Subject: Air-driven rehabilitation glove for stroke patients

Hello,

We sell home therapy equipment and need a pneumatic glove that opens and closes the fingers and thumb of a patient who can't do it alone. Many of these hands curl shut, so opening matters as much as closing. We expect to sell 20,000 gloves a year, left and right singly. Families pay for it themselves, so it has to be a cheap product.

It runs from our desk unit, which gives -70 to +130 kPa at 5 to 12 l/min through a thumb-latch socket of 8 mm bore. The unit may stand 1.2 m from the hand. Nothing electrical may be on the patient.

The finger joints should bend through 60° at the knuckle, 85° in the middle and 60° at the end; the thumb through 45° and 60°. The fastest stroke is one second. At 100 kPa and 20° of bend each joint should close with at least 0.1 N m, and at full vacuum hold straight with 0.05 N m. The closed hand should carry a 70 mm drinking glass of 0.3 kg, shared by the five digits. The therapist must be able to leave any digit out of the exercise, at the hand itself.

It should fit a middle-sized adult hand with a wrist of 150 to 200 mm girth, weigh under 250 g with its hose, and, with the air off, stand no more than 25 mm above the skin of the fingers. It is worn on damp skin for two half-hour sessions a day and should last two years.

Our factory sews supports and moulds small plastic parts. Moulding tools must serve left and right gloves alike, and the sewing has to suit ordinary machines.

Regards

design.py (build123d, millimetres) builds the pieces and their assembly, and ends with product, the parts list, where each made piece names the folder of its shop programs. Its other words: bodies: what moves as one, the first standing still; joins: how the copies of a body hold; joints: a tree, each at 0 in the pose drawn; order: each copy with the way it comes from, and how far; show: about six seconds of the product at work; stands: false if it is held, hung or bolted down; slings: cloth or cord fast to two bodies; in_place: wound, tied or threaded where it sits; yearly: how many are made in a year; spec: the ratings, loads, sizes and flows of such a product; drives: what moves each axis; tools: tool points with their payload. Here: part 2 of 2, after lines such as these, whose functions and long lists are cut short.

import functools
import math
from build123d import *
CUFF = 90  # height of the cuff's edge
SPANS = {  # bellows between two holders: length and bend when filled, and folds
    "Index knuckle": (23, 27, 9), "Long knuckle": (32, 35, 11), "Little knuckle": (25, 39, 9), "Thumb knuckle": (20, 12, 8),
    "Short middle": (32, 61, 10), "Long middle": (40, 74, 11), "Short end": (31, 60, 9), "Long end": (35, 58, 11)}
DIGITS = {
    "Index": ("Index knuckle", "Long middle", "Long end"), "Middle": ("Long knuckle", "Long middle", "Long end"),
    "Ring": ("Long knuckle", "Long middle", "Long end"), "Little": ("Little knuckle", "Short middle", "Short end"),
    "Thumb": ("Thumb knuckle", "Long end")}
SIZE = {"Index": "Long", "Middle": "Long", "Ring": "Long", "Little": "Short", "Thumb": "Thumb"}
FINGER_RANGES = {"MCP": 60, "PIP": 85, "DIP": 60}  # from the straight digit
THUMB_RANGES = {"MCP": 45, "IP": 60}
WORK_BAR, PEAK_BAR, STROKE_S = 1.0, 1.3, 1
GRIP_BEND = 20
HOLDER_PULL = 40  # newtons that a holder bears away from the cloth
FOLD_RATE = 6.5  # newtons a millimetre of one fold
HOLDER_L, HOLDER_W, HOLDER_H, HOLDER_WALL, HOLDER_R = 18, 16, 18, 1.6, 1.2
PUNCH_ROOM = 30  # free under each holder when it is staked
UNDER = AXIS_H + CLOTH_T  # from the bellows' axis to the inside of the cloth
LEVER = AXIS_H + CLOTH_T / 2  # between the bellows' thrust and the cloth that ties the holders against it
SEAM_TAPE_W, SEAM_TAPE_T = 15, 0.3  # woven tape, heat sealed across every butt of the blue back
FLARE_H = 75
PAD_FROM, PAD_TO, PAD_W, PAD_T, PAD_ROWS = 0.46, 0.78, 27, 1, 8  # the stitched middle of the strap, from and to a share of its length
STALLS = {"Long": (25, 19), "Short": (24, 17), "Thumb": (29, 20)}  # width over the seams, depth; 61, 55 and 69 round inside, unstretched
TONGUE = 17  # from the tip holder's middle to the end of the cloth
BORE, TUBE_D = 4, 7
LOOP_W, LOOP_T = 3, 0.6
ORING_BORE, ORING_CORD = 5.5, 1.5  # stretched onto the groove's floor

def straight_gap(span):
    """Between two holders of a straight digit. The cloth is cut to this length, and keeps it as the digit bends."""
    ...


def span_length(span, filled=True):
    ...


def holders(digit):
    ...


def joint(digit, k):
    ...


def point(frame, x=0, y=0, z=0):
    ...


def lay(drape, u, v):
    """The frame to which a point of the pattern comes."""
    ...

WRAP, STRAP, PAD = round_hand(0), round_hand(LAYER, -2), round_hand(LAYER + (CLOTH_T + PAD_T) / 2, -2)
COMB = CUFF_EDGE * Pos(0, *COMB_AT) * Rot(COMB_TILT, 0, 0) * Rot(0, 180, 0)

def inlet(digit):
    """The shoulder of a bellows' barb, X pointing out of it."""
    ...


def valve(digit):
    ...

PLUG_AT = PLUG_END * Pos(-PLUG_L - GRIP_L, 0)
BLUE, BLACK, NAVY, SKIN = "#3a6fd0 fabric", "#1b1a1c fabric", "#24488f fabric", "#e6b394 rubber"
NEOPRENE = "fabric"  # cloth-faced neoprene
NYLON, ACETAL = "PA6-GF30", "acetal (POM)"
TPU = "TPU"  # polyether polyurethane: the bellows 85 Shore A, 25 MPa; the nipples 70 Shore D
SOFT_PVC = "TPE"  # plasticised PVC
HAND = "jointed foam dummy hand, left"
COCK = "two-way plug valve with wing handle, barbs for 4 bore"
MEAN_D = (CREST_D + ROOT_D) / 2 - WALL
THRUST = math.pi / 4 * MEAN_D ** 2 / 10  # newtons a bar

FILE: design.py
# A straight joint shortens its span by 0.4 to 4.3 mm, which takes about 3 N at most of the vacuum's 10 N; the rest opens the hand.
pieces, counts = {}, {}


def torque(span, bar, bend):
    """N m that close a joint: the thrust less the folds' spring, at LEVER above the cloth, less what it takes to bend the folds."""
    rate, turn = FOLD_RATE / SPANS[span][2], math.radians(bend)
    stretch = straight_gap(span) + LEVER * turn - span_length(span, filled=False)
    return ((THRUST * bar - rate * stretch) * LEVER - rate * MEAN_D ** 2 / 8 * turn) / 1000


def copy(name, **words):
    pieces[name] = words
    counts[name] = counts.get(name, 0) + 1
    return f"{name}-{counts[name]}"


def made(name, material, finish, **more):
    return copy(name, folder=name.lower().replace(" ", "_"), material=material, finish=finish, **more)


def bought(name, what, material, finish, **more):
    return copy(name, bought=what, material=material, finish=finish, **more)


def seam(name, finish):
    return bought(f"{name} seam", "polyester sewing thread", "fabric", finish)


def hose(name):
    return bought(name, f"soft PVC tube {BORE} x {TUBE_D}, 6 bar, cut to length", SOFT_PVC, "black rubber", tube=TUBE_D)


def put(names, frame, x=0, y=0, z=0):
    way = point(frame, x, y, z) - frame.position
    return {"put": names, "from": way.normalized(), "travel": way.length}


def sewn(*threads):
    return [{"put": [name], "in_place": "threaded"} for name in threads]


wrap, yoke, strap = made("Wrap", NEOPRENE, BLACK), made("Yoke", NEOPRENE, BLUE), made("Strap", NEOPRENE, BLUE)
binding, zigzag = bought("Binding", "elastic fold-over tape 16 wide", "fabric", "#262422 fabric"), seam("Zigzag", BLACK)
topstitch, web_seam, pad, pad_seam = seam("Binding", BLACK), seam("Web", NAVY), made("Strap pad", NEOPRENE, BLUE), seam("Pad", NAVY)
label_seam = seam("Label box", BLACK)
cuff_loop = bought("Cuff loop", f"woven nylon band {LOOP_W} wide, cut to length", "fabric", BLACK)
comb, plug = made("Distributor", ACETAL, "black plastic"), made("Hose plug", ACETAL, "black plastic")
main_hose, o_ring = hose("Hose"), bought("O-ring", f"ORING {ORING_BORE}x{ORING_CORD}", "rubber NBR", "black rubber")
palm = bought("Dummy palm", HAND, "foam", SKIN, prop=True)
bodies, joints, slings, drives, tools, flows, dummy = {"hand": [wrap]}, [], [], [], [], [], [palm]
joins = [[yoke, wrap, "sew"], [binding, wrap, "sew"], [zigzag, wrap, "sew"], [zigzag, yoke, "sew"], [main_hose, comb, "press"], [main_hose, plug, "press"],
         [topstitch, binding, "sew"], [web_seam, yoke, "sew"], [label_seam, wrap, "sew"], [pad, strap, "sew"], [pad_seam, pad, "sew"],
         [cuff_loop, binding, "sew"], [cuff_loop, comb, "tie"]]
back = lay(WRAP, 0, FLARE_H)
# The binding is folded over the edge and sewn
sewing = [{"put": [wrap]}, put([yoke], back, z=30), *sewn(zigzag), {"put": [binding], "in_place": "wound"}, *sewn(topstitch, web_seam, label_seam)]
fitting, closing, valves, feeds, loads = [], [], [], [], []
# Pad and hook patches are sewn to the strap on the bench, before it is laid round the wrist
strapping = [{"put": [strap]}, put([pad], back, z=PAD_T), *sewn(pad_seam)]
for which, on, colour, stage in (("Flap", wrap, BLACK, sewing), ("Palm", strap, NAVY, strapping), ("Back", strap, NAVY, strapping)):
    hooks, box = bought(f"{which} hook patch", "nylon hook tape", "fabric", BLACK), seam(f"{which} box", colour)
    joins += [[hooks, on, "sew"], [box, on, "sew"]] + [[hooks, wrap, "linked"]] * (on == strap)  # hook and loop, which peels off
    stage += [put([hooks], back, y=-60), *sewn(box)]

opened, resting = {}, {}
for digit, spans in DIGITS.items():
    name, thumb, places = digit.lower(), digit == "Thumb", holders(digit)
    ranges = THUMB_RANGES if thumb else FINGER_RANGES
    links = ["hand"] + [f"{name} {link}" for link in (("proximal", "distal") if thumb else ("proximal", "medial", "distal"))]
    blocks = [made("Holder", NYLON, "black plastic", set=True) for _ in spans] + [made("Tip holder", NYLON, "black plastic", set=True)]
    plates = [made("Backing plate", NYLON, "black plastic") for _ in blocks]
    liners = [made("Liner", NEOPRENE, BLACK) for _ in blocks]
    tapes = [bought(part, f"woven heat-seal seam tape {SEAM_TAPE_W} wide, cut to length", "fabric", BLUE)
             for part in (f"{digit} root tape", *["Seam tape"] * len(spans[1:]))]
    bellows = [made(f"{span} bellows", TPU, "black plastic", flexible=True) for span in spans]
    strips = [made(f"{part} strip", NEOPRENE, BLUE) for part in (f"{digit} root", *spans[1:-1], f"{SIZE[digit]} tip")]
    sleeve = made("Long sleeve" if SIZE[digit] == "Long" else f"{digit} sleeve", NEOPRENE, BLUE)
    mouth = made(f"{SIZE[digit]} sleeve mouth", NEOPRENE, BLUE)
    seams = [[seam(f"{digit} root", NAVY)], *[[seam(span, NAVY), seam(span, NAVY)] for span in spans[1:-1]], [seam(f"{SIZE[digit]} overedge", NAVY)]]
    nipple = made("Inlet nipple", TPU, "black plastic")
    cock, handle = (bought(f"Valve {part}", COCK, ACETAL, "white plastic") for part in ("body", "handle"))
    short, feed = hose(f"{digit} inlet tube"), hose(f"{digit} feed tube")
    bones = [bought(f"Dummy {link}", HAND, "foam", SKIN, prop=True) for link in links[1:]]
    dummy += bones

    for k, (axis, most) in enumerate(ranges.items()):
        hinge, angle, before = f"{name} {axis}", SPANS[spans[k]][1], [yoke, *strips][k]
        rated, peak = (math.floor(100 * torque(spans[k], bar, GRIP_BEND)) / 100 for bar in (WORK_BAR, PEAK_BAR))
        bodies[links[k + 1]] = [blocks[k + 1], plates[k + 1], liners[k + 1], bones[k], *bellows[k + 1:k + 2], *tapes[k + 1:k + 2], strips[k], *seams[k]]
        joints.append({"name": hinge, "type": "hinge", "on": links[k], "moves": links[k + 1], "at": joint(digit, k).position,
                       "axis": Plane(joint(digit, k)).y_dir, "range": [-angle, most - angle], "flexes": bellows[k]})
        drives.append({"joint": hinge, "by": [bellows[k], blocks[k + 1]], "speed": most / STROKE_S, "rated": rated, "peak": peak})
        slings += [[part, links[k], links[k + 1]] for part in (strips[k], *seams[k])]
        joins += [[bellows[k], block, "snap"] for block in blocks[k:k + 2]]
        joins += [[bellows[k], [nipple, *bellows][k], "weld"], *[[part, strips[k], "sew"] for part in seams[k]]]
        joins += [[strips[k], before, "glue" if k else "sew"], [tapes[k], before, "glue"], [tapes[k], strips[k], "glue"]]
        opened[hinge], resting[hinge] = -0.85 * angle, 0
    if thumb:  # it pinches against the closed index finger, and runs on when that is open
        joints[-2]["after"] = {hinge: angle for hinge, angle in opened.items() if hinge.startswith("index")}
    bodies[links[1]].append(mouth)
    bodies[links[-1]].append(sleeve)
    bodies[f"{name} handle"] = [handle]
    slings.append([sleeve, *links[-2:]])
    joins += [[block, plate, "stake"] for block, plate in zip(blocks, plates)]
    joins += [[liner, plate, "glue"] for liner, plate in zip(liners, plates)]
    joins += [[sleeve, strips[-1], "sew"], [*seams[-1], sleeve, "sew"], *[[mouth, part, "sew"] for part in (*strips[:-1], *seams[-2])], [*seams[0], yoke, "sew"],
              [short, nipple, "press"], [short, cock, "press"], [feed, cock, "press"], [feed, comb, "press"]]
    joints.append({"name": f"{name} valve", "type": "hinge", "on": "hand", "moves": f"{name} handle", "at": valve(digit).position,
                   "axis": Plane(valve(digit)).z_dir, "range": [0, 90], "holds_by": [handle, cock]})
    tools.append({"on": blocks[-1], "at": point(places[-1], TONGUE / 2, 0, -UNDER - STALLS[SIZE[digit]][1]), "payload_kg": 0.06})
    flows.append({"of": "air", "bar": PEAK_BAR, "in": point(PLUG_AT, 2), "out": point(places[-1], -HOLDER_L / 2),
                  "open": {f"{name} valve": 0}, "shut": {f"{name} valve": 90}, "bore": 1.5})
    if digit == "Index":
        loads += [{"in": part, "bar": PEAK_BAR} for part in bellows] + [{"on": blocks[0], "newtons": HOLDER_PULL, "way": Plane(places[0]).z_dir}]

    sewing += [put([strip], place, z=30) for strip, place in zip(strips, places[1:])]
    sewing += [*sewn(*seams[0]), put(tapes[:1], places[0], z=-PUNCH_ROOM), *[put([tape], place, z=10) for tape, place in zip(tapes[1:], places[1:])]]
    # On the bench, from the tip back, each span snaps into its holder as its wetted neck enters the next collar; then the actuator is leak tested
    bench = [{"put": blocks[-1:]}]
    for k in reversed(range(len(spans))):
        bench += [put([bellows[k]], places[k + 1], x=-HOLDER_L), put([blocks[k]], places[k], x=-HOLDER_L)]
    bench.append(put([nipple], places[0], x=-HOLDER_L))
    # It goes on while the back lies open, with no sleeve on it: a straight punch stakes the pegs, and the heads are checked and lined
    fitting += [{"group": f"{name} actuator", "steps": bench}, put([f"@{name} actuator"], places[1], z=30)]
    fitting += [put([part], place, z=-PUNCH_ROOM) for layer in (plates, liners) for part, place in zip(layer, places)]
    closing += [put([sleeve], places[-1], z=-10), put([mouth], places[1], z=-10), *[step for threads in seams[1:] for step in sewn(*threads)]]
    valves += [put([short], inlet(digit), x=15), {"group": f"{name} cock", "steps": [{"put": [cock, handle]}]}, put([f"@{name} cock"], valve(digit), x=-10)]
    feeds.append(put([feed], valve(digit), x=-10))

two_fingers = {hinge: 0 for hinge in resting if hinge.split()[0] in ("ring", "little")}
other_valves = [f"{name} valve" for name in ("thumb", "index", "middle")]

# Supply: air from the desk unit, -0.7 to +1.3 bar, 5 to 12 l/min, through plug, hose and distributor to one hand valve
# and one actuator a digit. Pump, relief valve, stop key and board are in the desk unit; the glove has no electrics.
product = {
    "name": "Pneumatic hand rehabilitation glove",
    "yearly": 20000,
    "pieces": pieces,
    "bodies": bodies,
    "joins": joins,
    "joints": joints,
    "slings": slings,
    "drives": drives,
    "tools": tools,
    # The hand goes in with its digits straight and the flap open
    "order": [*sewing, *fitting, *closing, *valves, *feeds, put([comb], COMB, y=-15), {"put": [cuff_loop], "in_place": "tied"}, put([main_hose], COMB, x=15),
              put([plug], PLUG_AT, x=-15), put([o_ring], PLUG_AT, x=-10), put(dummy, Location(), z=-2 * CUFF),
              {"group": "strap", "steps": strapping}, {"put": ["@strap"], "in_place": "wound"}],
    "show": [{"move": opened, "seconds": 1.3}, {"move": dict.fromkeys(other_valves, 90), "seconds": 0.6},
             {"move": two_fingers, "seconds": 1.1}, {"move": opened, "seconds": 1.1},
             {"move": dict.fromkeys(other_valves, 0), "seconds": 0.6}, {"move": resting, "seconds": 1.3}],
    "stands": False,  # it is worn
    "spec": {"grams": 205, "flows": flows, "loads": loads},  # mass estimated, with the hose
}
